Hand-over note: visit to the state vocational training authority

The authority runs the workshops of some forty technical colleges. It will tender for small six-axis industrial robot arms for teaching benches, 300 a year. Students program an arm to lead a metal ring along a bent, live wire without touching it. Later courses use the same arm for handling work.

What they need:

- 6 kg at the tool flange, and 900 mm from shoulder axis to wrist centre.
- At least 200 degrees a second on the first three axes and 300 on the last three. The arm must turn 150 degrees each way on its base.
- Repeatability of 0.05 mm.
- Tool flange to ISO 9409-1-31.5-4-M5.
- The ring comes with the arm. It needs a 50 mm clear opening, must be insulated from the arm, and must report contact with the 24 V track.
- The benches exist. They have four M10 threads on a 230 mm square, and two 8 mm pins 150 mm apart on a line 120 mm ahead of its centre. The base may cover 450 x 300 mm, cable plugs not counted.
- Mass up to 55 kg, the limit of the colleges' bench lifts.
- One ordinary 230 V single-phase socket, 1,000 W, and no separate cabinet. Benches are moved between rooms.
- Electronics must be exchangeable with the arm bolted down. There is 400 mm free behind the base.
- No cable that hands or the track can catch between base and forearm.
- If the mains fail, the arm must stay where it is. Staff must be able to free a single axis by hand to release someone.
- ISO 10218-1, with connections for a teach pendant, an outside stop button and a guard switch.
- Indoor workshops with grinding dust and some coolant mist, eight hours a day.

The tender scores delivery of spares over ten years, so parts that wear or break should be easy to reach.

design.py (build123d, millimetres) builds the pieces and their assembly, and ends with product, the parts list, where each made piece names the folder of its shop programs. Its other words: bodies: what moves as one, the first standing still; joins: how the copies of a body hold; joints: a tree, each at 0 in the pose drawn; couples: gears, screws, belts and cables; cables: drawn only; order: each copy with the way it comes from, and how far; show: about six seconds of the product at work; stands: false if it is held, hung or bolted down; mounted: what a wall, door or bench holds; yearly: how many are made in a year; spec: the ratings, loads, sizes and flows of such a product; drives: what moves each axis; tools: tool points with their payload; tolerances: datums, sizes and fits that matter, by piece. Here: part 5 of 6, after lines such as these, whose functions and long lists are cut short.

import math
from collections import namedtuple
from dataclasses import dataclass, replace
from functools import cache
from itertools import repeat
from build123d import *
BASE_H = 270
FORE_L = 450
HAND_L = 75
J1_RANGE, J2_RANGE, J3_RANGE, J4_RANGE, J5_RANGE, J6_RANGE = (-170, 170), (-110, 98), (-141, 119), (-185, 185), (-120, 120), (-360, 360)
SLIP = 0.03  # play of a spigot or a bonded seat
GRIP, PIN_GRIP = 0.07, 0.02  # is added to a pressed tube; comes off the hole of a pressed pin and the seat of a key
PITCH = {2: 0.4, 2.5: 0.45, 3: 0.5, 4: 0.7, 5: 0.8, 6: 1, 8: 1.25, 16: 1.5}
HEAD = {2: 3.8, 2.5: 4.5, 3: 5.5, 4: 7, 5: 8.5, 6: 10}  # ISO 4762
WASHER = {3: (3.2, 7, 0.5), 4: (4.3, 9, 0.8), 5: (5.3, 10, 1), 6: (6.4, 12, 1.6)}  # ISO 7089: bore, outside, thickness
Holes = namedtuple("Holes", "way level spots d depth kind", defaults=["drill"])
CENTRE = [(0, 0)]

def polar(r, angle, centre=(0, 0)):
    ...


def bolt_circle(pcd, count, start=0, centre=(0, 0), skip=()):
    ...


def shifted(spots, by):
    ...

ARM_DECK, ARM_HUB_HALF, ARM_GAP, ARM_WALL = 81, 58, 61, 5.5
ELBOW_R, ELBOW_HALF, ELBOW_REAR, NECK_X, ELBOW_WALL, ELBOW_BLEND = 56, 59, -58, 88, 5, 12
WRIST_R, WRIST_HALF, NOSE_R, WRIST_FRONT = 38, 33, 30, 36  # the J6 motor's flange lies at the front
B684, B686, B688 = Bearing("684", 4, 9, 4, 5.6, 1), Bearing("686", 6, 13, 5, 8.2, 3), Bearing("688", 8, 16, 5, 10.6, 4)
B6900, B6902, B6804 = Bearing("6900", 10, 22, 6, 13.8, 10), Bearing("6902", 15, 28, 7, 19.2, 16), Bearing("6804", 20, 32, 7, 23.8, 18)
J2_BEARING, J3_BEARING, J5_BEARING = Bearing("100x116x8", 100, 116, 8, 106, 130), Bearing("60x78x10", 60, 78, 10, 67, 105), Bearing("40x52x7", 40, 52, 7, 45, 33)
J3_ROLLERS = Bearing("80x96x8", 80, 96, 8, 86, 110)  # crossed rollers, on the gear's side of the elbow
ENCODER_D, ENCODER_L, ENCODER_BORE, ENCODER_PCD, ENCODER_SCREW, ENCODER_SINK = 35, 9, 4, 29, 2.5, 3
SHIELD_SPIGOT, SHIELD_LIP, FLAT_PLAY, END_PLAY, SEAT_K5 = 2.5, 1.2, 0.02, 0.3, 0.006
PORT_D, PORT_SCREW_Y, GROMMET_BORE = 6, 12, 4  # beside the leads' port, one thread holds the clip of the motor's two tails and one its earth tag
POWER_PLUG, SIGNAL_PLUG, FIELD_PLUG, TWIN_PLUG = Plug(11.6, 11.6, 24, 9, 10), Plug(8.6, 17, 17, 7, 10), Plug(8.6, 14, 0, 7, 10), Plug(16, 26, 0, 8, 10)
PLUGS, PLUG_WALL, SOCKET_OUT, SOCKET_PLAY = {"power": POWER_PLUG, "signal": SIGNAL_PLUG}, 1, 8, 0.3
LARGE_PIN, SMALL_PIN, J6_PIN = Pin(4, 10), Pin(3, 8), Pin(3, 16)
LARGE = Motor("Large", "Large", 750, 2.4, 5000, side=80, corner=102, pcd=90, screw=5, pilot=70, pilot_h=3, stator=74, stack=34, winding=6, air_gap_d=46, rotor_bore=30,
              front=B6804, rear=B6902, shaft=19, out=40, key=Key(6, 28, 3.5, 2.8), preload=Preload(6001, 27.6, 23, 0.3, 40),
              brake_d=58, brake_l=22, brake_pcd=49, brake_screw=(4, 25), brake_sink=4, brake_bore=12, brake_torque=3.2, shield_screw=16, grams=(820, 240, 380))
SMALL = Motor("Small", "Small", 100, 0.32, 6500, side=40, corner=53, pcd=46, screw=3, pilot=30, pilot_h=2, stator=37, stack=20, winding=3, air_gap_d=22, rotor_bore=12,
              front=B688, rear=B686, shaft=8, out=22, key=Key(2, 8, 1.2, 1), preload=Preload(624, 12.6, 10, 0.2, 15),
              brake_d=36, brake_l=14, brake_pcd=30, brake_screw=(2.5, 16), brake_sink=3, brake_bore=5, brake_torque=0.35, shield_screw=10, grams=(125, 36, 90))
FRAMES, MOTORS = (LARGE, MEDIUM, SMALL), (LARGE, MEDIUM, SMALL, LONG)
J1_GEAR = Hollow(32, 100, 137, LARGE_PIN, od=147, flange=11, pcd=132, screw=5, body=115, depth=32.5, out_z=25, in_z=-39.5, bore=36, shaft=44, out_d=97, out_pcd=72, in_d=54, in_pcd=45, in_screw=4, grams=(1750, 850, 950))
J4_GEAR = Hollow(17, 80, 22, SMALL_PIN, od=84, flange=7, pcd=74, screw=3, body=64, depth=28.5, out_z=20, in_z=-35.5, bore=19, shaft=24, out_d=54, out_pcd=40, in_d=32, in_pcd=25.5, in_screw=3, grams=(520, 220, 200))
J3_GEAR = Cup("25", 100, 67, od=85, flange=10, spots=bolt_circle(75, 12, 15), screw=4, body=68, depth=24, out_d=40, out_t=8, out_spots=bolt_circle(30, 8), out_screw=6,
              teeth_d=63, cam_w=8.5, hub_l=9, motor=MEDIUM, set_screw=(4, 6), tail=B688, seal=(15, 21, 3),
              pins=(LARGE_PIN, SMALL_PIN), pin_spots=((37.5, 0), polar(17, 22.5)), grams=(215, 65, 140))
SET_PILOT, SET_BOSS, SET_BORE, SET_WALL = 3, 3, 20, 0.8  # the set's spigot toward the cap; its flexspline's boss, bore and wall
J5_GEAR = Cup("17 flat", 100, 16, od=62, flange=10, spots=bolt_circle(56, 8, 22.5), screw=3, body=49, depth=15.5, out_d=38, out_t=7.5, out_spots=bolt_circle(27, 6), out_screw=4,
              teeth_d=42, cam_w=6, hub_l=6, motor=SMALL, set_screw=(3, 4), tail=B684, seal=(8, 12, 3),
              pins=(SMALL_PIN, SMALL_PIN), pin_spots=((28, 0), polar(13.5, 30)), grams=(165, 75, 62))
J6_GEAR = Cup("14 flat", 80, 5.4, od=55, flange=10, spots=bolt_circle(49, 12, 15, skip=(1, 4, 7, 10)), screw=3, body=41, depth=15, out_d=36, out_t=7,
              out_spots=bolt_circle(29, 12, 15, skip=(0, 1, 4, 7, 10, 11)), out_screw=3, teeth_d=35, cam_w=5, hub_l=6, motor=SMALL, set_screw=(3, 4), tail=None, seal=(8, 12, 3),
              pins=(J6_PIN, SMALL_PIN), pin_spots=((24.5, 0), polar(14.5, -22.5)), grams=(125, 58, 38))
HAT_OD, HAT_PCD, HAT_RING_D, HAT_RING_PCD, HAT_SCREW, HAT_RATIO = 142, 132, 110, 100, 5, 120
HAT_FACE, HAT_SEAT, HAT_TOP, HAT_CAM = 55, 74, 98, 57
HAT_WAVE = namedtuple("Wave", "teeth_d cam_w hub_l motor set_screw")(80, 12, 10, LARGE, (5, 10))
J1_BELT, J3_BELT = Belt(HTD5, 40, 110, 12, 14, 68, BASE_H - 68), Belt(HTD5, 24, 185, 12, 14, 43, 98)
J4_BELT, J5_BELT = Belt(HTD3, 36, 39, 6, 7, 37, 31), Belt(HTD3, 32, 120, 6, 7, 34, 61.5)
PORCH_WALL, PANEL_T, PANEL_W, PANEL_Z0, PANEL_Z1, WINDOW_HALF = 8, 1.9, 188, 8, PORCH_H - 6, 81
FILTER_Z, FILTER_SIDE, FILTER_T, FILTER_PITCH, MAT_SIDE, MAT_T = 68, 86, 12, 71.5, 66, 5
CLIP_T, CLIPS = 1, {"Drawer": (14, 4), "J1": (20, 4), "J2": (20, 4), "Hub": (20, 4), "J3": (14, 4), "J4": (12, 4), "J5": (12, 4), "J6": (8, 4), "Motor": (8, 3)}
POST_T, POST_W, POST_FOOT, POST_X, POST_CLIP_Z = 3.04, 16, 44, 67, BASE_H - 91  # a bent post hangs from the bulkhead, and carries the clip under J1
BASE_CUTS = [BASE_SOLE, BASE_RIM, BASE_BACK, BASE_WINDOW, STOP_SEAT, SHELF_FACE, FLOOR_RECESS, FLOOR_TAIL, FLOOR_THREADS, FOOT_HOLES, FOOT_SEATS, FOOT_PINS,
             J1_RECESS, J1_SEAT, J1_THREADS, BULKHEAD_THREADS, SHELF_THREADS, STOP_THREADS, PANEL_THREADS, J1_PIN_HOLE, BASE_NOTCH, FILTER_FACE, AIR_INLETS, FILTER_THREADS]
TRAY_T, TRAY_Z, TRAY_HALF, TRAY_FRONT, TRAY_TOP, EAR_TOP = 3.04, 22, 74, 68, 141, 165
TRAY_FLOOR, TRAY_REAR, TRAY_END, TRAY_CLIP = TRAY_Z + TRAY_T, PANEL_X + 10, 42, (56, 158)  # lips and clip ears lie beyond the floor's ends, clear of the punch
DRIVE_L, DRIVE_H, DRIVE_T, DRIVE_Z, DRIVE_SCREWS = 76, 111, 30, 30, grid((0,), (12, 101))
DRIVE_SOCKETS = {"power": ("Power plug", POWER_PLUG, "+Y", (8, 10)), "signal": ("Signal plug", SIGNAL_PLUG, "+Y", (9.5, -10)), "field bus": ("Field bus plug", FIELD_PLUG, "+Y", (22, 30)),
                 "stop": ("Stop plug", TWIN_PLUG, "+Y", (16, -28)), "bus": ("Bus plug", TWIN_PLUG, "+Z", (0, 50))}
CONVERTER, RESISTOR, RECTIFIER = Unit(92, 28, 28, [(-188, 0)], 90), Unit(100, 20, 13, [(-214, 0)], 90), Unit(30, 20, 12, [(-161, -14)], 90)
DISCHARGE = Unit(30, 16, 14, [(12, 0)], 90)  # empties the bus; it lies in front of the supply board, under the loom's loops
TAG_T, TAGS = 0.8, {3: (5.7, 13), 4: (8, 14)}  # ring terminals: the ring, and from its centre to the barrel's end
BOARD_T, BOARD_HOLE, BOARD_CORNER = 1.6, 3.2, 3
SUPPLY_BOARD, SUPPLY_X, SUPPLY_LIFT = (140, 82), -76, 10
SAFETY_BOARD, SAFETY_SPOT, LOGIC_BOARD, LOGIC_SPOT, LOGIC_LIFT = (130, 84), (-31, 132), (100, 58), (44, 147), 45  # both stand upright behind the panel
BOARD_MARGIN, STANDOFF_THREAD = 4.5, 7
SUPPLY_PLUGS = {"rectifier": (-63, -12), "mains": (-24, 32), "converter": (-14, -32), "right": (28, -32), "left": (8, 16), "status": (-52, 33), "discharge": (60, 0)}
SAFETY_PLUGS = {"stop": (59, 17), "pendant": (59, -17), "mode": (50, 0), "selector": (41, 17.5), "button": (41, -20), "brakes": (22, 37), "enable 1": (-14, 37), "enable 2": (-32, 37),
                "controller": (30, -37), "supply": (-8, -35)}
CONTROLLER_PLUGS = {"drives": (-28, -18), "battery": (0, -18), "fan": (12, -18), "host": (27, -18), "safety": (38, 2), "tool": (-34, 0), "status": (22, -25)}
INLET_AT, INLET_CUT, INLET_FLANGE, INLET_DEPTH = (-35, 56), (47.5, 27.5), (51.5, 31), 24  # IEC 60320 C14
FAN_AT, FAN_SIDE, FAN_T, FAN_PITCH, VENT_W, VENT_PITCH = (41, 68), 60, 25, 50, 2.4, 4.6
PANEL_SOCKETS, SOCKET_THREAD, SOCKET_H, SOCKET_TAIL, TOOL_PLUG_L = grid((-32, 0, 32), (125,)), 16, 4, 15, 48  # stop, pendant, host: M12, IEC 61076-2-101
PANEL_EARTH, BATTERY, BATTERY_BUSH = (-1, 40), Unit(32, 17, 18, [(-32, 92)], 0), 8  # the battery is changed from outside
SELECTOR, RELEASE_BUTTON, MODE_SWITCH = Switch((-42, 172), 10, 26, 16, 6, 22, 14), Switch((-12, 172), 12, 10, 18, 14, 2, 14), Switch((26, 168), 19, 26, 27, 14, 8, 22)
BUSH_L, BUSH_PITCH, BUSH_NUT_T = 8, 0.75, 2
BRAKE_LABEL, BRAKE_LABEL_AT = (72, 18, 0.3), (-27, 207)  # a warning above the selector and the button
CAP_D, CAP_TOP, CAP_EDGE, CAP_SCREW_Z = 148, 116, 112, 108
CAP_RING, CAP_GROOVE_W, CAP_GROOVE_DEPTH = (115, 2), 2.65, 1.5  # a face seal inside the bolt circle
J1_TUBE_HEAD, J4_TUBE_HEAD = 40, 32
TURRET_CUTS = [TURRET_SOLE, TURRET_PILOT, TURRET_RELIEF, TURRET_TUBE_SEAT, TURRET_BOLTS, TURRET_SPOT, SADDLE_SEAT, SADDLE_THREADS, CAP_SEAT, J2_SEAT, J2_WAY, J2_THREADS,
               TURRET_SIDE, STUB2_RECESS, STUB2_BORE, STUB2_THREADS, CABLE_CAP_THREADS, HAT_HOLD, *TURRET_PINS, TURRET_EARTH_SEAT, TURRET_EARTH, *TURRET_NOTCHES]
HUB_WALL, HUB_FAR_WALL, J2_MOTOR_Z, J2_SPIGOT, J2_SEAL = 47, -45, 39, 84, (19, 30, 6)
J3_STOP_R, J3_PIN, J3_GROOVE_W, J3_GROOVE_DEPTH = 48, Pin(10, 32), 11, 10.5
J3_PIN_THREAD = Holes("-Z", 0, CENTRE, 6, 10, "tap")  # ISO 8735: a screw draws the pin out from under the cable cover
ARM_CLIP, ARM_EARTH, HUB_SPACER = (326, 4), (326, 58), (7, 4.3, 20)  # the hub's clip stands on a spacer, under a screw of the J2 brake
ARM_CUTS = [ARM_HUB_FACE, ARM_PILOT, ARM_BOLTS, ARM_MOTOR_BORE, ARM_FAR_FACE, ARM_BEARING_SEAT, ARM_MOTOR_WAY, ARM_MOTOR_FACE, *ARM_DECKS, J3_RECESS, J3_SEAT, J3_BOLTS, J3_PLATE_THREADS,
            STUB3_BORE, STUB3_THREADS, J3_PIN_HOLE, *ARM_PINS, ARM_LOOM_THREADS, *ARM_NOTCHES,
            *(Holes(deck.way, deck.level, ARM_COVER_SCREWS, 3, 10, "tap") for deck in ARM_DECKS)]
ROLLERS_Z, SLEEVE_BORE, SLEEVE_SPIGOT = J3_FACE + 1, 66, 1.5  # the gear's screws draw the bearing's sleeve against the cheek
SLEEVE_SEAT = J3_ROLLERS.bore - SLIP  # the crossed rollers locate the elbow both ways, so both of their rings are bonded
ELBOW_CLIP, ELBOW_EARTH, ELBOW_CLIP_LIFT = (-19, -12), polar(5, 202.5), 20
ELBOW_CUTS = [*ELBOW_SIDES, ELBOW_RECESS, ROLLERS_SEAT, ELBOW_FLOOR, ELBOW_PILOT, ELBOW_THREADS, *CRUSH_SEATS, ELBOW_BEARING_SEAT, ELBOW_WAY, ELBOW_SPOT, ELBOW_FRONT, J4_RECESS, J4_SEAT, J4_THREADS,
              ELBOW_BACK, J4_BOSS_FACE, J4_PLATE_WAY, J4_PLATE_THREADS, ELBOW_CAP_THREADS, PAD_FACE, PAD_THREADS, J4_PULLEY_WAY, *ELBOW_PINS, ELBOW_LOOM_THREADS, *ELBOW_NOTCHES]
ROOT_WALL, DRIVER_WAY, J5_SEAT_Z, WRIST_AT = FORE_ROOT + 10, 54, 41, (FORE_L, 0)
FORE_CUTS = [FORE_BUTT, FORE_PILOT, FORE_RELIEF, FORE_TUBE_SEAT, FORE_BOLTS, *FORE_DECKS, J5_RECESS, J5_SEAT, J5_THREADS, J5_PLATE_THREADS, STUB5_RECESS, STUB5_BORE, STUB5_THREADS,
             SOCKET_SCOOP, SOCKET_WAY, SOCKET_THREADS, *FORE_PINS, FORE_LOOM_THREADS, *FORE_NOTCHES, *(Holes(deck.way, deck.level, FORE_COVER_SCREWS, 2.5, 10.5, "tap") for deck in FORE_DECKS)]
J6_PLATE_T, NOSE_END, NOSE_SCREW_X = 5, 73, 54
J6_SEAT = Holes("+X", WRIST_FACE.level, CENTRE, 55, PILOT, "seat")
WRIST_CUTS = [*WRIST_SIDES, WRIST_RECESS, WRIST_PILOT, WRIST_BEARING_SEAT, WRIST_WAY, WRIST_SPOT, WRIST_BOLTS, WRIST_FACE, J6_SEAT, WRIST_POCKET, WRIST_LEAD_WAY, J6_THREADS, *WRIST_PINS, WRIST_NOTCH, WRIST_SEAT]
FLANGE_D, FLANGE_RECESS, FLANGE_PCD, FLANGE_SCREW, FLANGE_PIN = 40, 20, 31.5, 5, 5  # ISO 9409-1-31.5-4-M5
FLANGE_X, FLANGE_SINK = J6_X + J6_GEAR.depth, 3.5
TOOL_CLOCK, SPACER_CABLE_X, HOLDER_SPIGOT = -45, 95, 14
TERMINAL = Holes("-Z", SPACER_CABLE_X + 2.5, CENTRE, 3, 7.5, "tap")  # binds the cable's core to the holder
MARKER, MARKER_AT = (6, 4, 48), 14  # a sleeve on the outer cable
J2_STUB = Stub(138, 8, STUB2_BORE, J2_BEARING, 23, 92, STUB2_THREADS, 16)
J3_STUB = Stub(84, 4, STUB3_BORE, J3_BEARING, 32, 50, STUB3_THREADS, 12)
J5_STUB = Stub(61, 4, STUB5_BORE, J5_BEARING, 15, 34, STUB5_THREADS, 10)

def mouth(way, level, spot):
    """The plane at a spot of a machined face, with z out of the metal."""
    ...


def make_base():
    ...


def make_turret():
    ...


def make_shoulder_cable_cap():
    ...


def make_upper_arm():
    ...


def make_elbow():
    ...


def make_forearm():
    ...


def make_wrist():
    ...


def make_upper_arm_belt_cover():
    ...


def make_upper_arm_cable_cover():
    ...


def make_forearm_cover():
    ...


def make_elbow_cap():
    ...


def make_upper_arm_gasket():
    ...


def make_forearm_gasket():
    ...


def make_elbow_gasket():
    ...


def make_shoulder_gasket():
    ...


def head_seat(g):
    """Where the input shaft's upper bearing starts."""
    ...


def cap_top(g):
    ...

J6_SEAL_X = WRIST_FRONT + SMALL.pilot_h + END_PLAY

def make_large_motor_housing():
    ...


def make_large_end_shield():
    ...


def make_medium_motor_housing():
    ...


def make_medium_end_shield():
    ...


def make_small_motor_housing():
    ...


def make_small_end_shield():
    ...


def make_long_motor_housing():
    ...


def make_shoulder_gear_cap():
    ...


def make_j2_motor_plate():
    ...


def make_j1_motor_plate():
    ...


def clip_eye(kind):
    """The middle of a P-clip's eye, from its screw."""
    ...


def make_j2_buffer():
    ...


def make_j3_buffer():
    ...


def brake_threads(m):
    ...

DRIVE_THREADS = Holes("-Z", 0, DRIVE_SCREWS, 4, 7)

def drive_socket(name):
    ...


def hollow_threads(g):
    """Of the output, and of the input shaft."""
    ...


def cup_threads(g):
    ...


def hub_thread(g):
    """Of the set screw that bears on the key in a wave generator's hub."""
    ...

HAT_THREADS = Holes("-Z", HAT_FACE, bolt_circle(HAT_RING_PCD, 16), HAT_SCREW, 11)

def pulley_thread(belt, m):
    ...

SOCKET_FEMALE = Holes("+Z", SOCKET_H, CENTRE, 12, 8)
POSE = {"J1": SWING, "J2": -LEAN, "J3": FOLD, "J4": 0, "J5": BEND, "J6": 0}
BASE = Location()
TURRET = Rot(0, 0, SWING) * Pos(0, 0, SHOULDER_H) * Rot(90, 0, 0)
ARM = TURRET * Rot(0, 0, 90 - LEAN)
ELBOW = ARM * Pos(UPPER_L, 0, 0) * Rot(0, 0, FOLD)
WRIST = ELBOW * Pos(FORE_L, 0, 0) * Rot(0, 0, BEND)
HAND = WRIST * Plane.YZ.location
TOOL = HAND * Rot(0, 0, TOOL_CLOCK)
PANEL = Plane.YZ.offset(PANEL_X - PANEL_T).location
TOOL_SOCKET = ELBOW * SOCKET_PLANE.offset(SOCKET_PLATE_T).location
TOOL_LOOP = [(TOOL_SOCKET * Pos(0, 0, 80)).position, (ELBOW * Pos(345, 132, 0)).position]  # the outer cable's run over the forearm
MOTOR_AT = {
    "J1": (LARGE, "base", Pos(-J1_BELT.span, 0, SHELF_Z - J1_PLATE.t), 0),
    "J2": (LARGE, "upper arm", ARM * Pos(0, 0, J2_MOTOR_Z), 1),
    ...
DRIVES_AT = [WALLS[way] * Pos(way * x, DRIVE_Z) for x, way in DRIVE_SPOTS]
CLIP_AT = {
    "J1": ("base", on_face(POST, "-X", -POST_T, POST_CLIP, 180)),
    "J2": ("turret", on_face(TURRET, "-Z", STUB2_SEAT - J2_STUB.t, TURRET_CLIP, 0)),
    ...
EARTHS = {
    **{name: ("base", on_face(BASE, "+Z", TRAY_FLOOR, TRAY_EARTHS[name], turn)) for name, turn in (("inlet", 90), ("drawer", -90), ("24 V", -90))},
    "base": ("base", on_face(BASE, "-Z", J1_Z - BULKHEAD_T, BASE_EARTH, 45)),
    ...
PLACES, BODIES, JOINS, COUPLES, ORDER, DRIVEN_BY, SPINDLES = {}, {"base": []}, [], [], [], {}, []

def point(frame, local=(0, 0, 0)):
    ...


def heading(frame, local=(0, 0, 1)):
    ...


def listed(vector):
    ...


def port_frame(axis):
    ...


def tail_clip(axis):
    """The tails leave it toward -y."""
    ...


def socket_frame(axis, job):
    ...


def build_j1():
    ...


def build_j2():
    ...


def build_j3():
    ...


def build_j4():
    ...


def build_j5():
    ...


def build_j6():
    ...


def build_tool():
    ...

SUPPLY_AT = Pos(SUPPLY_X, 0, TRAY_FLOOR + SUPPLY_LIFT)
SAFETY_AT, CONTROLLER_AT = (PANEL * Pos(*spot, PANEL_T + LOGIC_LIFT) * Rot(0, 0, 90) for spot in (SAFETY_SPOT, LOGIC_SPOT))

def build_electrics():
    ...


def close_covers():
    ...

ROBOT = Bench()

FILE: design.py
for stage in (build_j1, build_j2, build_j3, build_j4, build_j5, build_j6, build_tool, build_electrics, close_covers):
    stage()

# ---------------------------------------------------------------- cables
# Each line of the loom is torsion-rated robot cable with ETFE cores for 600 V and a wrapped screen. Power: three phases and earth, of 0.75 mm2 for J1 to J3 and of 0.34 mm2 for the wrist.
# Signal: three pairs of 0.14 mm2 for the encoder and two cores for the brake. Tool: six of 0.25 mm2. They lie round a bonding wire of 1.5 mm2.
# Loom and tails are drawn in with their contacts crimped on. These are latched into sockets and plugs outside the arm, before the bracket goes in.
POWER_CABLE, LINE, TOOL_CABLE, WIRE, PHASE_LEAD, LEAD = 5, 4, 4, 2.5, 1.6, 1.2
LINES = {**{(axis, job): POWER_CABLE if job == "power" and axis in ("J2", "J3") else LINE for axis in POSE for job in PLUGS}, ("tool", "line"): TOOL_CABLE}
ROBOT_CABLE = "torsion-rated robot cable, 360 degrees a metre each way, fine-stranded ETFE cores in PTFE tape, wrapped screen, PUR jacket"
ROBOT_WIRE = "torsion-rated robot wire, 360 degrees a metre each way, fine-stranded, ETFE"

# Between the clips of J1 to J4 the loom lies in a coil round the axis, which winds up or opens like a clock spring as the joint turns. So do J6's tails at J5.
# The coils are set warm on a former, and are clipped slack and untwisted with each joint in the middle of its range.
# From clip to clip the lines lie loose and greased in a PTFE sleeve, which is left out
J1_COIL = [(0, 37, -139), (45, 56, -114), (90, 51, -126), (180, 54, -129), (315, 78, -157), (360, 79, -155), (405, 85, -152)]  # in the turret's foot
J2_COIL = [(-45, 30, 95), (0, 37, 95), (45, 33, 95), (90, 27, 95), (135, 27, 93), (180, 40, 83), (225, 35, 82), (270, 40, 79), (315, 19, 76)]  # under the shoulder's cable cap
J3_COIL = [(45, 34, -98), (225, 36, -98), (315, 27, -98), (360, 15, -89), (405, 15, -83),  # under the cable cover, through the stub
           (540, 14, -46), (630, 29, -26), (720, 27, -36), (765, 20, -35), (810, 30, -32), (855, 53, -38)]  # and in the elbow, clear of J4's belt
J4_COIL = [(0, 10, 107), (45, 17, 118), (90, 29, 125), (630, 30, 146), (1440, 20, 178), (1530, 31, 180), (1620, 29, 186)]  # in the forearm's root
J5_COIL = [(180, 10, 48), (225, 17, 48.5), (315, 21, 50), (810, 24, 56), (1530, 20, 64)]  # under the forearm's far cover
LOOM_CLOCK = 230  # of the lines in J1's clip, so that they lie flat in the cheek
J4_COIL_DROP, COIL_STEP, COIL_BEND = 6, 45, 30  # J4's lies under the tool socket's boss; a coil's bends run into each other, up to so many diameters


def run(body, frame, *corners):
    return [(body, point(frame, corner)) for corner in corners]


def inside(*corners):
    return run("base", BASE, *corners)


def cable(d, corners, finish="black rubber", most=5):
    """A cable along straight runs, whose corners are rounded to at most so many diameters; a corner may have a number of its own."""
    legs = [b[1] - a[1] for a, b in zip(corners, corners[1:])]
    turns = [0, *(math.tan(math.radians(a.get_angle(b)) / 2) for a, b in zip(legs, legs[1:])), 0]
    through = [(*corners[0], legs[0])]
    for k, (body, corner, *own) in enumerate(corners[1:-1], 1):
        cut = turns[k] * min(max([most, *own]) * d, *(0.98 * legs[i].length / (turns[i] + turns[i + 1]) for i in (k - 1, k)))
        through += [(body, corner - legs[k - 1].normalized() * cut, legs[k - 1]), (body, corner + legs[k].normalized() * cut, legs[k])]
    through.append((*corners[-1], legs[-1]))
    return {"d": d, "finish": finish, "through": [[body, listed(at), listed(way.normalized())] for body, at, way in through]}


def beside(middle, offsets, across):
    """The corners of a line that keeps its place beside a middle line. across: where the offsets' first axis points at the start."""
    legs = [(b[1] - a[1]).normalized() for a, b in zip(middle, middle[1:])]
    second = legs[0].cross(across).normalized()
    sides, corners = [second.cross(legs[0]), second], []
    for (body, corner, *own), offset, come, go in zip(middle, offsets, legs[:1] + legs, legs + legs[-1:]):
        mitres = [side - come * (side.dot(come + go) / come.dot(come + go)) for side in sides]
        corners.append((body, sum((mitre * by for mitre, by in zip(mitres, offset)), corner), *own[:1]))
        sides = [mitre - go * mitre.dot(go) for mitre in mitres]
    return corners


def pair(corners, red=(0, 1, 0), d=1.5):
    """A red and a black wire, side by side. red: the side on which that one starts."""
    return [cable(d, beside(corners, repeat((by, 0)), Vector(red)), finish) for by, finish in ((d / 2, "red plastic"), (-d / 2, "black plastic"))]


def through_clip(kind, *along):
    body, at = CLIP_AT[kind]
    return run(body, at * Pos(clip_eye(kind)), *((0, y, 0) for y in along))


def laid(corners, first, wide=1, deep=1, bend=0):
    """Corners of the loom's middle line, with their rounding, the first axis whose lines are still in it, and its spread across and in the plane of its bends."""
    return [(*corner, bend, first, wide, deep) for corner in corners]


def coil(links, frame, rows):
    """Corners round the frame's z; each half of the coil goes with the link that holds its end."""
    def between(a, b):
        return [[u + (v - u) * (angle - a[0]) / (b[0] - a[0]) for u, v in zip(a, b)] for angle in range(a[0], b[0], COIL_STEP)]

    steps = [step for a, b in zip(rows, rows[1:]) for step in between(a, b)] + rows[-1:]
    corners, half = [(*polar(r / math.cos(math.radians(COIL_STEP / 2)), angle), z) for angle, r, z in steps], len(steps) // 2
    return run(links[0], frame, *corners[:half]) + run(links[1], frame, *corners[half:])


# Up through J1 and round it, into the far cheek, round J2, up the arm, round J3 and in through its stub, out through J4 and round it.
ROUND_J1 = run("base", TURRET, (0, -165, 0)) + coil(("base", "turret"), TURRET * Rot(-90, 0, 0), J1_COIL)
ROUND_J2 = through_clip("J2", -19) + coil(("turret", "upper arm"), TURRET * Rot(0, 180, 0), J2_COIL) + through_clip("Hub", 8)
ROUND_J3 = through_clip("J3", -14) + run("upper arm", ARM, (423, -36, -96)) + coil(("upper arm", "elbow"), ELBOW, J3_COIL)
ROUND_J4 = run("elbow", ELBOW, (22, 0, 0), (95, 0, 0)) + coil(("elbow", "forearm"), ELBOW * Pos(0, -J4_COIL_DROP) * Plane.YZ.location, J4_COIL) + through_clip("J5", 24)
ROUND_J5 = coil(("wrist", "forearm"), ELBOW * Pos(FORE_L, 0) * Rot(180, 0, 0), J5_COIL) + run("forearm", ELBOW, (420, -23, -64)) + through_clip("J6", 25)
TO_TURRET = laid(inside((0, 0, POST_CLIP_Z - 14), (0, 0, POST_CLIP_Z + 8)), "J2") + laid(ROUND_J1, "J2", bend=COIL_BEND)
TO_CHEEK = TO_TURRET + laid(run("turret", TURRET, (0, -138, -73.5), (0, -95, -73.5)), "J2", 1.4, 0.42, COIL_BEND)
TO_HUB = TO_CHEEK + laid(through_clip("J2", 12), "J2") + laid(ROUND_J2, "J2", bend=COIL_BEND)
TO_ARM = (TO_HUB + laid(through_clip("Hub", -35), "J2", 1, 0.6) + laid(run("upper arm", ARM, (37, 0, -41), (62, 0, -24)), "J2", 1.4, 0.55)
          + laid(run("upper arm", ARM, (130, 4, -24)), "J2"))
TO_DECK = TO_ARM + laid(run("upper arm", ARM, (250, -1, -34)) + through_clip("J3", 38), "J4")
TO_ELBOW = TO_DECK + laid(ROUND_J3, "J4", bend=COIL_BEND)
TRUNK = TO_ELBOW + laid(through_clip("J4", -60, 7) + ROUND_J4, "J5", bend=COIL_BEND) + laid(through_clip("J5", -16), "J5")


def lay(line, first, last="tool"):
    """A line's place on the ring round the bonding wire."""
    ring = [other for other in LINES if first <= other[0] <= last]
    if line not in ring:
        return 0, 0
    sizes = [LINES[other] for other in ring]
    outside = sum(sizes) / (2 * math.pi) + sum(sizes) / len(sizes) / 2 + 0.35
    return polar(outside - LINES[line] / 2, 360 * (sum(sizes[:ring.index(line)]) + LINES[line] / 2) / sum(sizes) - 80 * (first == "J2"))


def strand(line, stretch):
    """The corners of one line of the loom, as far as it stays in it."""
    offsets = ([by * wider for by, wider in zip(lay(line, first), spread)] for _, _, _, first, *spread in stretch)
    return beside(TRUNK, offsets, heading(TURRET * Rot(0, LOOM_CLOCK, 0), (1, 0, 0)))


def service_loop(line, start):
    """From a place in the drawer, along its wall, through its clip and down into the loop that hangs in front of the supply board."""
    way = -1 if line and line[0] < "J4" else 1
    eye = clip_eye("Drawer")
    x, y, z = TRAY_CLIP[0], way * (TRAY_HALF - eye.Z), TRAY_CLIP[1] + eye.X
    middle = inside((start, y, z), (x + 20, y, z), (84, way * 26, 128), (88, way * 14, 52), (30, way * 12, 52), (24, way * 12, 118))
    return beside(middle, repeat(lay(line, "J4") if way > 0 else lay(line, "J1", "J3")), Vector(0, way, 0))


def on_drive(k, socket, rise=0, spot=(0, 0)):
    """A plug of a drive, and the corner before it."""
    return run("base", DRIVES_AT[k] * drive_socket(socket) * Pos(*spot, DRIVE_SOCKETS[socket][1].hood), (0, 0, 0), *[(0, 0, rise)] * bool(rise))


def from_drive(axis, job):
    plug = on_drive(int(axis[1]) - 1, job)
    return plug + service_loop((axis, job), plug[0][1].X)


def on_board(frame, spot, rise=13.8):
    return run("base", frame * Pos(*spot, BOARD_T), (0, 0, 0), (0, 0, rise))


def on_tag(name, out=9, rise=0):
    """The end of an earth tag's barrel, and the corners before it."""
    body, at = EARTHS[name]
    return run(body, at * Pos(TAGS[4][1], 0, 2), (0, 0, 0), (out, 0, 0), *[(out, 0, rise)] * bool(rise))


def loom_line(axis, job):
    """From the axis's drive to its socket on a bracket."""
    back = -PLUGS[job].socket_l
    return cable(LINES[axis, job], from_drive(axis, job) + strand((axis, job), TO_ARM if axis < "J5" else TRUNK) + run(*socket_frame(axis, job), (0, 0, back - 12), (0, 0, back)), most=4)


def tail(axis, job):
    """From the clip on the motor to the plug. J4's and J6's cross a joint, and pass a second clip before they reach it."""
    link, at = MOTOR_AT[axis][1], tail_clip(axis)
    both = run(link, at * Pos(clip_eye("Motor")), (0, 5.5, 0), (0, -9 if axis == "J6" else -22, 0)) + {
        "J1": inside((-20, -22, 140)),
        "J2": run(link, ARM, (120, 50, -22), (230, 68, -40)),
        "J3": run(link, ARM, (290, 62, -10)),
        "J4": run(link, ELBOW, (-68, 14, 24), (-72, 18, -8)),
        "J5": [],
        "J6": [(*corner, COIL_BEND) for corner in ROUND_J5] + through_clip("J6", -14),
    }[axis]
    corners = beside(both, repeat((LINE / 2 * (-1 if job == "power" else 1), 0)), heading(at, (1, 0, 0)))
    if axis == "J1":
        return corners + from_drive(axis, job)[::-1]
    if axis == "J4":
        corners += strand((axis, job), TO_ELBOW)[:len(TO_ARM):-1]
    before = {"J2": [(21, 0, 26), (0, 0, 26)], "J3": [(0, 0, 38)], "J5": [(26, 0, 22), (0, 0, 22)]}.get(axis, [(0, 0, 22)])
    return corners + run(*socket_frame(axis, job), *before, (0, 0, PLUGS[job].hood))


def motor_leads(axis):
    """The cores of both tails: from the three phases, the earth tag and the brake, and in three pairs from the encoder. Each tail's sleeve is left out"""
    m, link = MOTOR_AT[axis][:2]
    ends = {"power": [(PHASE_LEAD, "black plastic", [(*spot, (m.stator - m.side) / 2 - 2.6), (*spot, 5.8)]) for spot in bolt_circle(1.9, 3, 30)], "signal": []}
    ends["power"].append((PHASE_LEAD, "green plastic", [(PORT_SCREW_Y, -TAGS[3][1], 1.5), (PORT_SCREW_Y, -19, 1.5), (0, -19, 3)]))
    for d, z, xs, finish in ((m.brake_d, m.back - 8, (1.3, 2.6), "red plastic"), (ENCODER_D, m.back - m.brake_l - 1.2, (-2.6, -1.3, 0), "grey plastic")):
        ends["signal"] += [(LEAD, finish, [(x, z - m.port_z, math.sqrt(d * d / 4 - x * x) - m.side / 2), (x, z - m.port_z, 1.8)]) for x in xs]
    return [cable(d, run(link, port_frame(axis), *end) + beside(tail(axis, job), repeat(spot), heading(tail_clip(axis), (1, 0, 0))), finish, 3.5)
            for job, cores in ends.items() for (d, finish, end), spot in zip(cores, bolt_circle(LINE - PHASE_LEAD - 0.1, len(cores), 90))]


def bonding_wires():
    """From the drawer to the base, and from tag to tag across J1 to J4."""
    middle, ends = strand(None, TRUNK), [len(stretch) for stretch in (TO_CHEEK, TO_DECK, TO_ELBOW)]
    base, turret, arm, elbow = on_tag("base", 9, 85), on_tag("turret", 14), on_tag("upper arm", 20), on_tag("elbow", 30)
    return [cable(WIRE, corners, "green plastic") for corners in (
        on_tag("drawer", 9, 45) + inside((-176, 40, 110)) + service_loop(None, -176) + inside((10, 14, 150)) + on_tag("base", 12, 60)[::-1],
        base + inside((0, 0, POST_CLIP_Z - 32)) + middle[1:ends[0] - 1] + run("turret", TURRET, (4, -96, -72)) + turret[::-1],
        turret + through_clip("J2", 18) + middle[ends[0] + 1:ends[1]] + through_clip("J3", -22) + arm[::-1],
        arm + run("upper arm", ARM, (362, -16, -91)) + middle[ends[1] + 1:ends[2]] + run("elbow", ELBOW, (-70, 2, -4), (-62, -2, 16)) + elbow[::-1],
        on_tag("elbow", 22) + through_clip("J4", -22) + middle[ends[2] + 1:] + run("forearm", ELBOW, (238, 10, -47)) + on_tag("forearm")[::-1])]


def harness():
    line = ("tool", "line")
    tool = (on_board(CONTROLLER_AT, CONTROLLER_PLUGS["tool"], 21) + service_loop(line, -182) + strand(line, TRUNK)
            + run("forearm", ELBOW, (240, -26, 18), (236, 36, 8), (208, 37, -31), (136, 37, -31)) + run("forearm", TOOL_SOCKET, (0, 0, -SOCKET_TAIL - 22), (0, 0, -SOCKET_TAIL)))
    lines = [*(loom_line(axis, job) for axis in MOTOR_AT for job in PLUGS if axis != "J1"), cable(TOOL_CABLE, tool, most=4)]
    wires = [*bonding_wires(), *(lead for axis in MOTOR_AT for lead in motor_leads(axis))]
    return [{"name": name, **lead} for name, leads in ((ROBOT_CABLE, lines), (ROBOT_WIRE, wires)) for lead in leads]


def tool_cable():
    """With this tool on, the loop and not the wrist limits the travel of J5 and J6."""
    over = run("forearm", TOOL_SOCKET, (0, 0, SOCKET_H + TOOL_PLUG_L)) + run("forearm", BASE, *TOOL_LOOP) + run("forearm", ELBOW, (415, 120, 10), (456, 70, 63))
    return cable(TOOL_CABLE, over + run("wrist", WRIST, (15, 28, 84), (84, 3, 62)) + run("flange", WRIST, (122, -22, 54)) + run("flange", TOOL, (-38, 0, SPACER_CABLE_X), (-HEAD[TERMINAL.d] / 2, 0, SPACER_CABLE_X)), most=40)


def jumpers(d, row, socket, lane, finish, crossing=0):
    """From each drive to the next; from the right wall to the left they cross behind the J1 motor."""
    entry, rise = DRIVE_SOCKETS[socket][1].width / 4, 3.2 * d
    links = [(on_drive(a, socket, rise, (entry, lane)), on_drive(b, socket, rise, (-entry, lane))) for a, b in zip(row, row[1:])]
    return [cable(d, a + inside(*((crossing, end[1][1].Y, end[1][1].Z) for end in (a, b) if a[0][1].Y * b[0][1].Y < 0)) + b[::-1], finish) for a, b in links]

def mains_wiring():
    inlet, bridge, entry = PANEL * Pos(*INLET_AT, INLET_DEPTH), Pos(*RECTIFIER.spots[0], TRAY_FLOOR + RECTIFIER.height), TWIN_PLUG.width / 4
    converter, resistor = (Pos(*u.spots[0], TRAY_FLOOR + u.height) for u in (CONVERTER, RESISTOR))

    def supply(plug, shift, rise):
        return on_board(SUPPLY_AT, shifted([SUPPLY_PLUGS[plug]], shift)[0], rise)

    wires = []
    for shift, pole, mains, bus in ((-3.96, 0, "brown plastic", "red plastic"), (3.96, -7.62, "blue plastic", "black plastic")):
        wires.append(cable(WIRE, run("base", inlet, (shift + 16, 2, 0)) + run("base", bridge, (-6, shift, 21), (-6, shift, 0)), mains))
        wires.append(cable(WIRE, run("base", bridge, (-3, shift, 0), (-3, shift, 26 + shift / 2)) + supply("mains", (0, shift), 26 + shift / 2)[::-1], mains))
        wires.append(cable(WIRE, run("base", bridge, (5, shift, 0), (5, shift, 20)) + supply("rectifier", (0, shift), 20)[::-1], bus))
        wires.append(cable(WIRE, supply("converter", (shift, 0), 26.5 + shift / 3) + run("base", converter, (4 - shift, -34, 10 + shift / 3), (4 - shift, -34, 0)), bus))
        wires.append(cable(WIRE, supply("discharge", (0, shift), 16) + run("base", Pos(*DISCHARGE.spots[0], TRAY_FLOOR + DISCHARGE.height), (0, shift, 13.6), (0, shift, 0)), "white plastic"))
        for plug, row, way in (("right", (0, 1, 2), -1), ("left", (3, 4, 5), 1)):  # to the front drive of three, and on to the others
            front = on_drive(row[0] if way < 0 else row[-1], "bus", 10 - shift / 3, (way * entry, pole))
            wires.append(cable(WIRE, supply(plug, (shift, 0), 17.5 + shift / 3) + inside((front[1][1].X, front[1][1].Y, 54 + shift / 3)) + front[::-1], bus))
            wires += jumpers(WIRE, row, "bus", pole, bus)
    wires.append(cable(WIRE, on_tag("inlet", 43, 21) + run("base", inlet, (30, -8, 12), (4, -8, 12), (4, -8, 0)), "green plastic"))
    tag = run("base", PANEL * Pos(*PANEL_EARTH, PANEL_T + 2), (0, TAGS[4][1], 0), (0, 24, 0), (0, 24, 30))
    wires.append(cable(WIRE, tag + run("base", inlet, (4, 8, 10), (4, 8, 0)), "green plastic"))
    wires.append(cable(2, on_tag("24 V", 9, 36) + run("base", converter, (8, 22, 10), (8, 22, 0)), "green plastic"))
    for pole, shift in ((0, 1.5), (7.62, -1.5)):
        wires.append(cable(WIRE, on_drive(2, "bus", 9, (entry, pole)) + inside((-172, -30, 72 - shift)) + run("base", resistor, (22, -45, 22 - shift), (shift, -45, 22 - shift), (shift, -45, 0)), "white plastic"))
    return wires


def behind(spot, depth, out):
    """The terminals of a part on the panel, and the corner behind them."""
    return run("base", PANEL * Pos(*spot, depth), (0, 0, 0), (0, 0, out))


def control_wiring():
    def safety(plug, rise):
        return on_board(SAFETY_AT, SAFETY_PLUGS[plug], rise)

    def controller(plug, rise=13.8):
        return on_board(CONTROLLER_AT, CONTROLLER_PLUGS[plug], rise)

    def over(part, y, z, plug):
        """From the panel over the boards' upper edge."""
        return part + inside((part[1][1].X, y, z), (plug[1][1].X, y, z)) + plug[::-1]

    stop, pendant, host = (behind(spot, SOCKET_TAIL, 15) for spot in PANEL_SOCKETS)
    last = on_drive(5, "field bus", 16, (FIELD_PLUG.width / 4, 0))
    wires = [cable(3.5, controller("drives") + inside((-188, last[1][1].Y, last[1][1].Z)) + last[::-1], "purple plastic"), *jumpers(3.5, range(6), "field bus", 0, "purple plastic", -187)]
    for plug, d, lane, x, finish in (("enable 1", WIRE, 2, -184, "yellow plastic"), ("enable 2", WIRE, -2, -181, "yellow plastic"), ("brakes", 3.5, -10.5, -187, "grey plastic")):
        first = on_drive(0, "stop", 4.6 * d, (-TWIN_PLUG.width / 4, lane))
        wires += [cable(d, safety(plug, 16 - lane) + inside((-186 - lane, first[1][1].Y, first[1][1].Z)) + first[::-1], finish), *jumpers(d, range(6), "stop", lane, finish, x)]
    wires.append(cable(4.5, over(stop, -22, 203, safety("stop", 17)), "grey plastic"))
    wires.append(cable(4.5, over(pendant, -40, 203, safety("pendant", 17)), "grey plastic"))
    wires.append(cable(4, over(behind(MODE_SWITCH.at, PANEL_T + MODE_SWITCH.depth, 12.5), 26, 205, safety("mode", 26)), "grey plastic"))
    wires.append(cable(3.5, over(behind(SELECTOR.at, PANEL_T + SELECTOR.depth, 12), -60, 203, safety("selector", 22)), "grey plastic"))
    wires += pair(over(behind(RELEASE_BUTTON.at, RELEASE_BUTTON.depth, 12), -8, 203, safety("button", 22)))
    wires.append(cable(WIRE, over(host, 58, 202, controller("host")), "grey plastic"))
    wires.append(cable(3.5, safety("controller", 20) + controller("safety", 20)[::-1], "grey plastic"))
    wires += pair(controller("fan", 16) + behind((FAN_AT[0] + 2, FAN_AT[1] + 10), PANEL_T + FAN_T, 38)[::-1], (0, 0, -1))
    wires += pair(controller("battery") + inside((-190, 22, 88), (-214, 22, 88)) + behind(BATTERY.spots[0], PANEL_T + 2, 32)[::-1], (0, 0, 1))
    wires += pair(on_board(SUPPLY_AT, SUPPLY_PLUGS["status"]) + inside((-176, 38, 62), (-186, 70, 100)) + controller("status", 16)[::-1], (-1, 0, 0))
    wires += pair(safety("supply", 19) + run("base", Pos(*CONVERTER.spots[0], TRAY_FLOOR + CONVERTER.height), (4, 34, 21), (4, 34, 0)), (0, 0, -1), 2)
    return wires


# ---------------------------------------------------------------- parts list
SILVER, BLACK = "#c6c8ca paint", "#161618 paint"
MADE = [
    ("aluminium A356", BLACK, ["Base"]),
    ("aluminium A356", SILVER, ["Turret", "Shoulder cable cap", "Upper arm", "Elbow", "Forearm", "Wrist"]),
    ("aluminium 6061-T6", SILVER, ["Shoulder gear cap"]),
    ("ABS", "#161618 plastic", ["Upper arm belt cover", "Upper arm cable cover", "Elbow cap", "Forearm cover"]),
    ("rubber NBR", "black rubber", ["Shoulder gasket", "J2 buffer"]),
    ("foam", "black rubber", ["Upper arm gasket", "Elbow gasket", "Forearm gasket"]),
    ("aluminium 6061-T6", "aluminium", [
        *(f"{m.size} {piece}" for m in FRAMES for piece in ("motor housing", "end shield")), "Long motor housing", *(f"{axis} motor plate" for axis in ("J1", "J2", "J3", "Small", "J6")),
        "J3 input cap", "J5 input cap", "J2 bearing stub", "J3 bearing stub", "J5 bearing stub", "J1 cable tube", "J4 cable tube", "J1 ring pulley", "J4 ring pulley",
        "Wrist nose", "Bottom plate", "J3 buffer"]),
    ("aluminium 5052-H32", SILVER, ["Saddle plate"]),
    ("aluminium 5052-H32", BLACK, ["Connector panel", "Socket plate"]),
    ("aluminium 5052-H32", "aluminium", ["Loom post", "Drawer tray", "Upper arm socket bracket", "Forearm socket bracket", "Wrist clip angle"]),
    ("alloy steel 42CrMo4", "zinc steel", ["J1 stop block"]),
    ("steel C45", "steel", [*(f"{m.size} motor shaft" for m in MOTORS), "J3 input shaft", "J5 input shaft", "J3 bearing sleeve", "J3 clamp ring"]),
    ("stainless steel 303", "stainless steel", ["Tool flange"]),
    ("stainless steel 304", "stainless steel", ["Ring holder", "Wire ring", "J1 stop pin"]),
    ("acetal (POM)", "black plastic", ["Drawer rail"]),
    ("acetal (POM)", "#d6d49a plastic", ["Tool spacer"]),
    ("FR4", "green plastic", ["Supply board", "Controller board", "Safety board"]),
]
PIECES = {name: {"folder": name.lower().replace(" ", "_"), "material": material, "finish": finish} for material, finish, names in MADE for name in names}


def threads(holes, male=False, pitch=0):
    seats = [mouth(holes.way, holes.level, spot) for spot in holes.spots]
    return [{"male": male, "d": holes.d, "pitch": pitch or PITCH[holes.d], "from": listed(seat.origin), "to": listed(seat.origin - seat.z_dir * holes.depth)} for seat in seats]


def buy(piece, what, material, finish, grams, **more):
    PIECES[piece] = {"bought": what, "material": material, "finish": finish, "grams": round(grams, 1), **more}


def buy_drive_parts():
    for m in MOTORS:
        kit = f"frameless servo motor {m.stator} x {m.stack}, {m.watts} W, {m.torque} N m at 3000 rpm, {m.top_rpm} rpm at most, for a 320 V bus"
        buy(f"{m.size} motor stator", kit, "electrical steel", "copper", m.grams[0])
        buy(f"{m.size} motor rotor", kit, "steel", "nickel", m.grams[1])
    for m in FRAMES:
        brake = f"spring-applied brake {m.brake_torque} N m, 24 V, bore {m.brake_bore}, {m.brake_d} x {m.brake_l}"
        buy(f"{m.size} brake body", brake, "mild steel S235", "zinc steel", 0.88 * m.grams[2], threads=threads(brake_threads(m)))
        buy(f"{m.size} brake disc", brake, "steel", "blackened steel", 0.12 * m.grams[2])
        buy(f"{m.size} key", "parallel key DIN6885 A {0} x {0} x {1}, steel C45".format(*m.key), "steel C45", "steel", m.key.width ** 2 * m.key.length / 135)
        buy(f"{m.size} wave washer", "wave spring washer for bearing {}, {} x {} x {}, {} N".format(*m.preload), "spring steel", "blackened steel", (m.preload.od ** 2 - m.preload.bore ** 2) * m.preload.t / 162, flexible=True)
    for half, kind, grams in (("plug", "latching plug", 4), ("socket", "snap-in socket", 5)):
        buy(f"Power {half}", f"keyed {kind}, 2 x 2 crimp contacts at 4.2 pitch, 600 V 9 A, for three phases and a leading earth", "PA6", "white plastic", grams)
        buy(f"Signal {half}", f"keyed {kind}, 2 x 5 crimp contacts at 3 pitch, 30 V 3 A, for encoder, screen and brake", "PA6", "black plastic", grams - 2)
    buy("Grommet", f"cable grommet for a hole of {PORT_D}, bore {GROMMET_BORE}", "rubber NBR", "black rubber", 0.1)
    buy("Motor earth terminal", "ring terminal M3 with a toothed lock washer face, 0.75 mm2, for protective earth", "copper", "tin", 0.6)
    encoder = "absolute encoder, 23 bit multi-turn, 5 V, 35 x 9, bore 4, with a centring spigot"
    buy("Encoder housing", encoder, "aluminium", "black plastic", 16)
    buy("Encoder disc", encoder, "steel", "steel", 3)
    for axis, g in (("J1", J1_GEAR), ("J4", J4_GEAR)):
        unit = f"strain wave reducer, hollow unit {g.size}, {g.ratio} to 1, {g.rated} N m, with crossed roller bearing and piloted output"
        buy(f"{axis} reducer housing", unit, "alloy steel", "grey steel", g.grams[0])
        for piece, grams, holes in zip(("flexspline", "wave generator"), g.grams[1:], hollow_threads(g)):
            buy(f"{axis} {piece}", unit, "alloy steel", "bright steel", grams, threads=threads(holes))
    unit = f"strain wave reducer, cup component set {J3_GEAR.size}, {J3_GEAR.ratio} to 1, {J3_GEAR.rated} N m, {J3_GEAR.od} across, without a bearing"
    buy("J3 circular spline", unit, "alloy steel", "grey steel", J3_GEAR.grams[0])
    buy("J3 flexspline", unit, "alloy steel", "bright steel", J3_GEAR.grams[1])
    buy("J3 wave generator", unit, "alloy steel", "bright steel", J3_GEAR.grams[2], threads=threads(hub_thread(J3_GEAR)))
    for axis, g in (("J5", J5_GEAR), ("J6", J6_GEAR)):
        unit = f"strain wave reducer, cup unit {g.size}, {g.ratio} to 1, {g.rated} N m, with crossed roller bearing"
        buy(f"{axis} reducer housing", unit, "alloy steel", "grey steel", g.grams[0])
        for piece, grams, holes in zip(("flexspline", "wave generator"), g.grams[1:], (cup_threads(g), hub_thread(g))):
            buy(f"{axis} {piece}", unit, "alloy steel", "bright steel", grams, threads=threads(holes))
    unit = f"strain wave reducer, high-torque hat unit 32, {HAT_RATIO} to 1, 178 N m, with crossed roller bearing"
    buy("J2 flexspline", unit, "alloy steel", "grey steel", 1300)
    buy("J2 circular spline", unit, "alloy steel", "bright steel", 1250, threads=threads(HAT_THREADS))
    buy("J2 wave generator", unit, "alloy steel", "bright steel", 420, threads=threads(hub_thread(HAT_WAVE)))
    for axis, belt, grams in (("J1", J1_BELT, (113, 20)), ("J3", J3_BELT, (36, 23)), ("J4", J4_BELT, (19, 3)), ("J5", J5_BELT, (15, 5))):
        m, length = MOTOR_AT[axis][0], 2 * belt.span + belt.teeth * belt.tooth.pitch
        buy(f"{axis} pulley", f"timing pulley {belt.tooth.name}, {belt.teeth} teeth, {belt.width} mm belt, one flange, bore {m.shaft} with keyway", "aluminium", "aluminium", grams[0], threads=threads(pulley_thread(belt, m)))
        buy(f"{axis} belt", f"timing belt {belt.tooth.name}, {belt.width} wide, endless, {length} long", "rubber", "black rubber", grams[1], flexible=True)
    for b in (B684, B686, B688, B6900, B6902, B6804, J2_BEARING, J3_BEARING, J3_ROLLERS, J5_BEARING):
        what = f"BEARING {b.name}" if b.name.isdigit() else f"thin section {'crossed roller' if b is J3_ROLLERS else 'ball'} bearing {b.name}, sealed"
        for ring, share in (("inner", 0.35), ("outer", 0.65)):
            buy(f"Bearing {b.name} {ring} ring", what, "bearing steel", "steel", share * b.grams)
    for name, seal, grams in (("J2", J2_SEAL, 5), ("Medium", J3_GEAR.seal, 1.5), ("Small", J5_GEAR.seal, 0.5)):
        buy(f"{name} shaft seal", "radial shaft seal {} x {} x {}, NBR".format(*seal), "rubber NBR", "black rubber", grams)
    buy("Gear cap O-ring", "ORING {}x{}".format(*CAP_RING), "rubber NBR", "black rubber", 1.8)
    buy("Blanking plug", f"blanking plug for a hole of {DRIVER_WAY}", "rubber NBR", "grey rubber", 7)


def buy_electrics():
    buy("Servo drive", f"cased cold-plate servo drive {DRIVE_H} x {DRIVE_L} x {DRIVE_T} for a 320 V bus, 6 A and 18 A peak, with safely separated encoder input, 24 V brake output "
        "with its own supply and a release input, brake chopper, two-channel safe torque off and CAN", "aluminium", "dark grey paint", 300, threads=threads(DRIVE_THREADS))
    buy("Bus plug", "keyed latching plug, 3 poles at 7.62 pitch with twin entries, 630 V 20 A, for the bus and the braking resistor", "PA6", "green plastic", 9)
    buy("Stop plug", "keyed latching plug, 2 x 6 poles at 3.5 pitch with twin entries, 30 V 6 A, for both torque enables, the brake's supply and the six release lines", "PA6", "yellow plastic", 6)
    buy("Field bus plug", "keyed latching plug, 2 x 4 crimp contacts at 3 pitch, 30 V 3 A, for CAN, 24 V and the battery", "PA6", "black plastic", 2)
    buy("Air filter cover", f"louvred filter cover for an 80 mm fan, {FILTER_SIDE} x {FILTER_SIDE} x {FILTER_T}", "ABS", "black plastic", 48)
    buy("Filter mat", f"washable filter mat, class G3, {MAT_SIDE} x {MAT_SIDE} x {MAT_T}", "foam", "grey rubber", 1)
    buy("24 V converter", "enclosed converter 320 V DC to 24 V 4 A, 100 W", "aluminium", "aluminium", 170)
    buy("Bridge rectifier", "single-phase bridge rectifier module 800 V 25 A, with an insulated base", "PBT", "black plastic", 19)
    buy("Braking resistor", "aluminium-housed braking resistor 47 ohm 80 W, with a thermal cut-out", "aluminium", "gold", 75)
    buy("Discharge resistor", "aluminium-housed wirewound resistor 1000 ohm 25 W", "aluminium", "gold", 18)
    buy("Encoder battery", "battery pack 3.6 V, primary, in a case with a lid, a fuse and two leads", "PA6", "black plastic", 18)
    buy("Earth terminal", "ring terminal M4 with a toothed lock washer face, 1.5 mm2, for protective earth", "copper", "tin", 1)
    buy("Mains inlet", "mains inlet module IEC 60320 C14, 250 V 10 A, with two-pole switch, fuse and filter, snap-in", "PA6", "black plastic", 28)
    buy("Fan", "ball bearing exhaust fan 60 x 60 x 25, 24 V 2.5 W, 38 m3/h", "PBT", "black plastic", 64)
    buy("M12 socket", "panel socket M12, A-coded, 12 pins, 30 V 1.5 A", "brass", "nickel", 16,
        threads=threads(SOCKET_FEMALE, pitch=1) + threads(Holes("+Z", 0, CENTRE, SOCKET_THREAD, 9), male=True))
    buy("Socket nut", "lock nut M16x1.5, 19 across flats", "brass", "nickel", 3, threads=threads(Holes("-Z", 0, CENTRE, SOCKET_THREAD, 3)))
    buy("Tool plug", "straight plug M12, A-coded, 12 pins, moulded on its cable", "PA6", "black plastic", 20, threads=threads(Holes("+Z", 0, CENTRE, 12, 7), male=True, pitch=1))
    buy("Cable marker", "cable tag, heat-shrink sleeve {} x {} x {}".format(*MARKER), "PVC", "white plastic", 1)
    buy("Brake label", "self-adhesive warning label {} x {} x {}, printed: support the arm before you free J2 or J3, or it will drop".format(*BRAKE_LABEL), "PVC", "yellow plastic", 0.5)
    for piece, s, what, start in (("Brake selector", SELECTOR, "rotary switch, one pole, off and six ways, 24 V 1 A, M10 bush, with a knurled spindle", BUSH_L - PANEL_T),
                                  ("Mode switch", MODE_SWITCH, "key switch, four poles, three ways, break before make, key free in each, 24 V 2 A, M19 bush", BUSH_L - PANEL_T),
                                  ("Brake release button", RELEASE_BUTTON, "momentary push button, 24 V 2 A, M12 bush", 0)):
        buy(piece, what, "PA6", "black plastic", 12, threads=threads(Holes("+Z", start, CENTRE, s.bush, BUSH_L), male=True, pitch=BUSH_PITCH))
        buy(f"Bush nut M{s.bush}", f"panel nut M{s.bush}x{BUSH_PITCH}, {s.nut} across flats", "brass", "nickel", 1, threads=threads(Holes("-Z", 0, CENTRE, s.bush, BUSH_NUT_T), pitch=BUSH_PITCH))
    for kind, (eye, d) in CLIPS.items():
        buy(f"{kind} cable clip", f"P-clip {eye} mm, coated steel, M{d}", "steel", "zinc steel", eye / 4)
    buy("Clip spacer", "steel spacer sleeve {} x {} x {}".format(*HUB_SPACER), "steel", "zinc steel", 3.8)
    buy(f"Standoff M4x{ELBOW_CLIP_LIFT}", f"brass board standoff M4 x {ELBOW_CLIP_LIFT} with a stud of 6", "brass", "brass", 5.3,
        threads=threads(Holes("+Z", ELBOW_CLIP_LIFT, CENTRE, 4, STANDOFF_THREAD)) + threads(Holes("+Z", 0, CENTRE, 4, 6), male=True))
    for length in (SUPPLY_LIFT, LOGIC_LIFT):
        buy(f"Standoff M3x{length}", f"brass board standoff M3 x {length}, tapped through", "brass", "brass", length / 6, threads=threads(Holes("-Z", 0, CENTRE, 3, length)))


def buy_fasteners():
    """Cap screws are of class 12.9. All screws in metal go in with medium thread locker, and the gears' flanges with sealant; neither is drawn"""
    standards = {"Cap": "ISO4762", "Cover": "ISO4762", "Button": "ISO7380", "Countersunk": "ISO10642", "Set": "ISO4026"}
    for kind, _, size in (piece.split() for piece in PLACES if " screw " in piece):
        PIECES[f"{kind} screw {size}"] = {"bought": f"{standards[kind]} {size}", **({"finish": "zinc steel"} if kind == "Cover" else {})}
    PIECES.update({"Nut M3": {"bought": "ISO4032 M3"}, "Nut M4": {"bought": "ISO4032 M4"}, "Tool pin": {"bought": f"ISO2338 {FLANGE_PIN}x12"}})
    PIECES.update({f"Washer M{d}": {"bought": f"ISO7089 M{d}"} for d in WASHER})
    buy("J3 stop pin", "hardened pull dowel to ISO 8735, {} m6 x {}, with an M6 thread".format(*J3_PIN), "bearing steel", "steel", 17, threads=threads(J3_PIN_THREAD))
    for d, length in (LARGE_PIN, SMALL_PIN, J6_PIN):
        buy(f"Dowel pin {d}x{length}", f"hardened dowel pin {d} m6 x {length}, steel, ISO 8734", "bearing steel", "steel", d * d * length / 162)
    for d, length in (LARGE_PIN, SMALL_PIN):
        buy(f"Diamond pin {d}x{length}", f"hardened diamond locating pin, shank {d} m6, head {d - SLIP:g}, {length} long, steel", "bearing steel", "steel", d * d * length / 205)


buy_drive_parts()
buy_electrics()
buy_fasteners()

# ---------------------------------------------------------------- joints
# Link before and after, frame, range, rated and peak torque in N m, degrees a second.
AXES_TABLE = {
    "J1": ("base", "turret", Pos(0, 0, BASE_H), J1_RANGE, 137, 330, 270),
    "J2": ("turret", "upper arm", ARM, J2_RANGE, 178, 350, 225),
    "J3": ("upper arm", "elbow", ELBOW, J3_RANGE, 67, 155, 270),
    "J4": ("elbow", "forearm", ELBOW * Plane.YZ.offset(NECK_X).location, J4_RANGE, 20, 43, 375),
    "J5": ("forearm", "wrist", WRIST, J5_RANGE, 16, 37, 375),
    "J6": ("wrist", "flange", HAND * Pos(0, 0, FLANGE_X), J6_RANGE, 5.4, 16, 480),
}


def hinge(name, on, moves, frame, **more):
    return {"name": name, "type": "hinge", "on": on, "moves": moves, "at": listed(point(frame)), "axis": listed(heading(frame)), **more}


JOINTS = [*(hinge(axis, on, moves, frame, range=[end - POSE[axis] for end in ends]) for axis, (on, moves, frame, ends, *_) in AXES_TABLE.items()),
          *(hinge(spindle, link, spindle, frame) for spindle, link, frame in SPINDLES)]
DRIVES = [{"joint": axis, "by": DRIVEN_BY[axis], "rated": rated, "peak": peak, "speed": speed, "brake": True} for axis, (*_, rated, peak, speed) in AXES_TABLE.items()]


# ---------------------------------------------------------------- fits to ISO 286
def fits(*rounds):
    """Each as its diameter, a point on its axis and its class, and where it must run true, the zone of its axis."""
    return {"general": "ISO 2768-mK", "features": [{"at": listed(at), "d": d, "size": size, **({"position": true[0]} if true else {})} for d, at, size, *true in rounds]}


def tolerances():
    castings = {"Base": BASE_CUTS, "Turret": TURRET_CUTS, "Upper arm": ARM_CUTS, "Elbow": ELBOW_CUTS, "Forearm": FORE_CUTS, "Wrist": WRIST_CUTS}
    held = {name: fits(*((h.d, mouth(h.way, h.level, h.spots[0]).offset(-h.depth / 2).origin, "H7", 0.07 if cuts is ARM_CUTS else 0.04 if h.d <= 100 else 0.05) for h in cuts if getattr(h, "kind", "") in ("bore", "seat")))
            for name, cuts in castings.items()}
    for m in MOTORS:
        held[f"{m.size} motor housing"] = fits((m.stator, (0, 0, m.room_end), "H7"), (m.front.od + SLIP, (0, 0, -1), "js7"), (m.pilot - SLIP, (0, 0, 1), "js7"))
    for m in FRAMES:
        held[f"{m.frame} end shield"] = fits((m.stator - SLIP, (0, 0, m.room_end - 1), "js7"), (m.rear.od, (0, 0, m.room_end - 1), "H7"), (m.brake_d, (0, 0, m.back - 1), "H7", 0.03))
    held["J2 motor plate"] = fits((LARGE.pilot, (0, 0, J2_MOTOR_Z + 1), "H7"), (J2_SPIGOT - SLIP, (0, 0, HUB_WALL + 1), "js7"))
    for axis, g, head in (("J1", J1_GEAR, J1_TUBE_HEAD), ("J4", J4_GEAR, J4_TUBE_HEAD)):
        held[f"{axis} cable tube"] = fits((head + GRIP, (0, 0, g.out_z + 5), "js7"))
    for axis, s in (("J2", J2_STUB), ("J3", J3_STUB), ("J5", J5_STUB)):
        held[f"{axis} bearing stub"] = fits((s.bore.d - SLIP, (0, 0, 1), "js7"), (s.bearing.bore + SEAT_K5, (0, 0, s.reach - 2), "js6", 0.025 if s is J3_STUB else 0.02))
    for axis, g, pilot in (("J3", J3_GEAR, (J3_GEAR.teeth_d + 4, (0, 0, J3_GEAR.flange + 1.5), "H7")), ("J5", J5_GEAR, (J5_GEAR.teeth_d + 4 - SLIP, (0, 0, J5_GEAR.flange - 0.5), "js7"))):
        held[f"{axis} input cap"] = fits(pilot, (g.motor.front.od + SLIP, (0, 0, head_seat(g) + 2.5), "js7", 0.02), (g.seal[1], (0, 0, cap_top(g) - 1), "H8"))
    held["J3 bearing sleeve"] = fits((J3_GEAR.body - SLIP, (0, 0, ARM_GAP + 0.6), "js7"), (SLEEVE_SEAT, (0, 0, ROLLERS_Z + 2), "js6", 0.03))
    held["J3 clamp ring"] = fits((SET_BORE - SLIP, (0, 0, 0), "js7"), (J3_GEAR.tail.od, (0, 0, J3_GEAR.out_t - 2), "H7", 0.03))
    held["Shoulder gear cap"] = fits((CAP_D - 0.1, (0, 0, HAT_TOP + 2), "js8"))
    held["J6 motor plate"] = fits((SMALL.pilot, (0, 0, WRIST_FRONT + 1), "H7"), (J6_SEAT.d - SLIP, (0, 0, WRIST_FRONT + 1), "js7"), (J6_GEAR.seal[1], (0, 0, J6_SEAL_X + 1), "H8"),
                                  (J6_GEAR.teeth_d + 4 - SLIP, (0, 0, WRIST_FRONT + J6_PLATE_T + 0.5), "js7", 0.03))
    held["Tool flange"] = fits((FLANGE_RECESS, (0, 0, HAND_L - 1), "H7"), (FLANGE_D, (0, 0, HAND_L - 1), "h8"))
    return held

if __name__ == "__main__":
    assembly = Compound(children=[
        *[at * piece for piece in [make_base()] for at in PLACES["Base"]],  # Base
        *[at * piece for piece in [make_turret()] for at in PLACES["Turret"]],  # Turret
        *[at * piece for piece in [make_shoulder_cable_cap()] for at in PLACES["Shoulder cable cap"]],  # Shoulder cable cap
        *[at * piece for piece in [make_upper_arm()] for at in PLACES["Upper arm"]],  # Upper arm
        *[at * piece for piece in [make_elbow()] for at in PLACES["Elbow"]],  # Elbow
        *[at * piece for piece in [make_forearm()] for at in PLACES["Forearm"]],  # Forearm
        *[at * piece for piece in [make_wrist()] for at in PLACES["Wrist"]],  # Wrist
        *[at * piece for piece in [make_shoulder_gear_cap()] for at in PLACES["Shoulder gear cap"]],  # Shoulder gear cap
        *[at * piece for piece in [make_upper_arm_belt_cover()] for at in PLACES["Upper arm belt cover"]],  # Upper arm belt cover
        *[at * piece for piece in [make_upper_arm_cable_cover()] for at in PLACES["Upper arm cable cover"]],  # Upper arm cable cover
        *[at * piece for piece in [make_elbow_cap()] for at in PLACES["Elbow cap"]],  # Elbow cap
        *[at * piece for piece in [make_forearm_cover()] for at in PLACES["Forearm cover"]],  # Forearm cover
        *[at * piece for piece in [make_shoulder_gasket()] for at in PLACES["Shoulder gasket"]],  # Shoulder gasket
        *[at * piece for piece in [make_j2_buffer()] for at in PLACES["J2 buffer"]],  # J2 buffer
        *[at * piece for piece in [make_j3_buffer()] for at in PLACES["J3 buffer"]],  # J3 buffer
        *[at * piece for piece in [make_upper_arm_gasket()] for at in PLACES["Upper arm gasket"]],  # Upper arm gasket
        *[at * piece for piece in [make_elbow_gasket()] for at in PLACES["Elbow gasket"]],  # Elbow gasket
        *[at * piece for piece in [make_forearm_gasket()] for at in PLACES["Forearm gasket"]],  # Forearm gasket
        *[at * piece for piece in [make_large_motor_housing()] for at in PLACES["Large motor housing"]],  # Large motor housing
        *[at * piece for piece in [make_large_end_shield()] for at in PLACES["Large end shield"]],  # Large end shield
        *[at * piece for piece in [make_medium_motor_housing()] for at in PLACES["Medium motor housing"]],  # Medium motor housing
        *[at * piece for piece in [make_medium_end_shield()] for at in PLACES["Medium end shield"]],  # Medium end shield
        *[at * piece for piece in [make_small_motor_housing()] for at in PLACES["Small motor housing"]],  # Small motor housing
        *[at * piece for piece in [make_small_end_shield()] for at in PLACES["Small end shield"]],  # Small end shield
        *[at * piece for piece in [make_long_motor_housing()] for at in PLACES["Long motor housing"]],  # Long motor housing
        *[at * piece for piece in [make_j1_motor_plate()] for at in PLACES["J1 motor plate"]],  # J1 motor plate
        *[at * piece for piece in [make_j2_motor_plate()] for at in PLACES["J2 motor plate"]],  # J2 motor plate
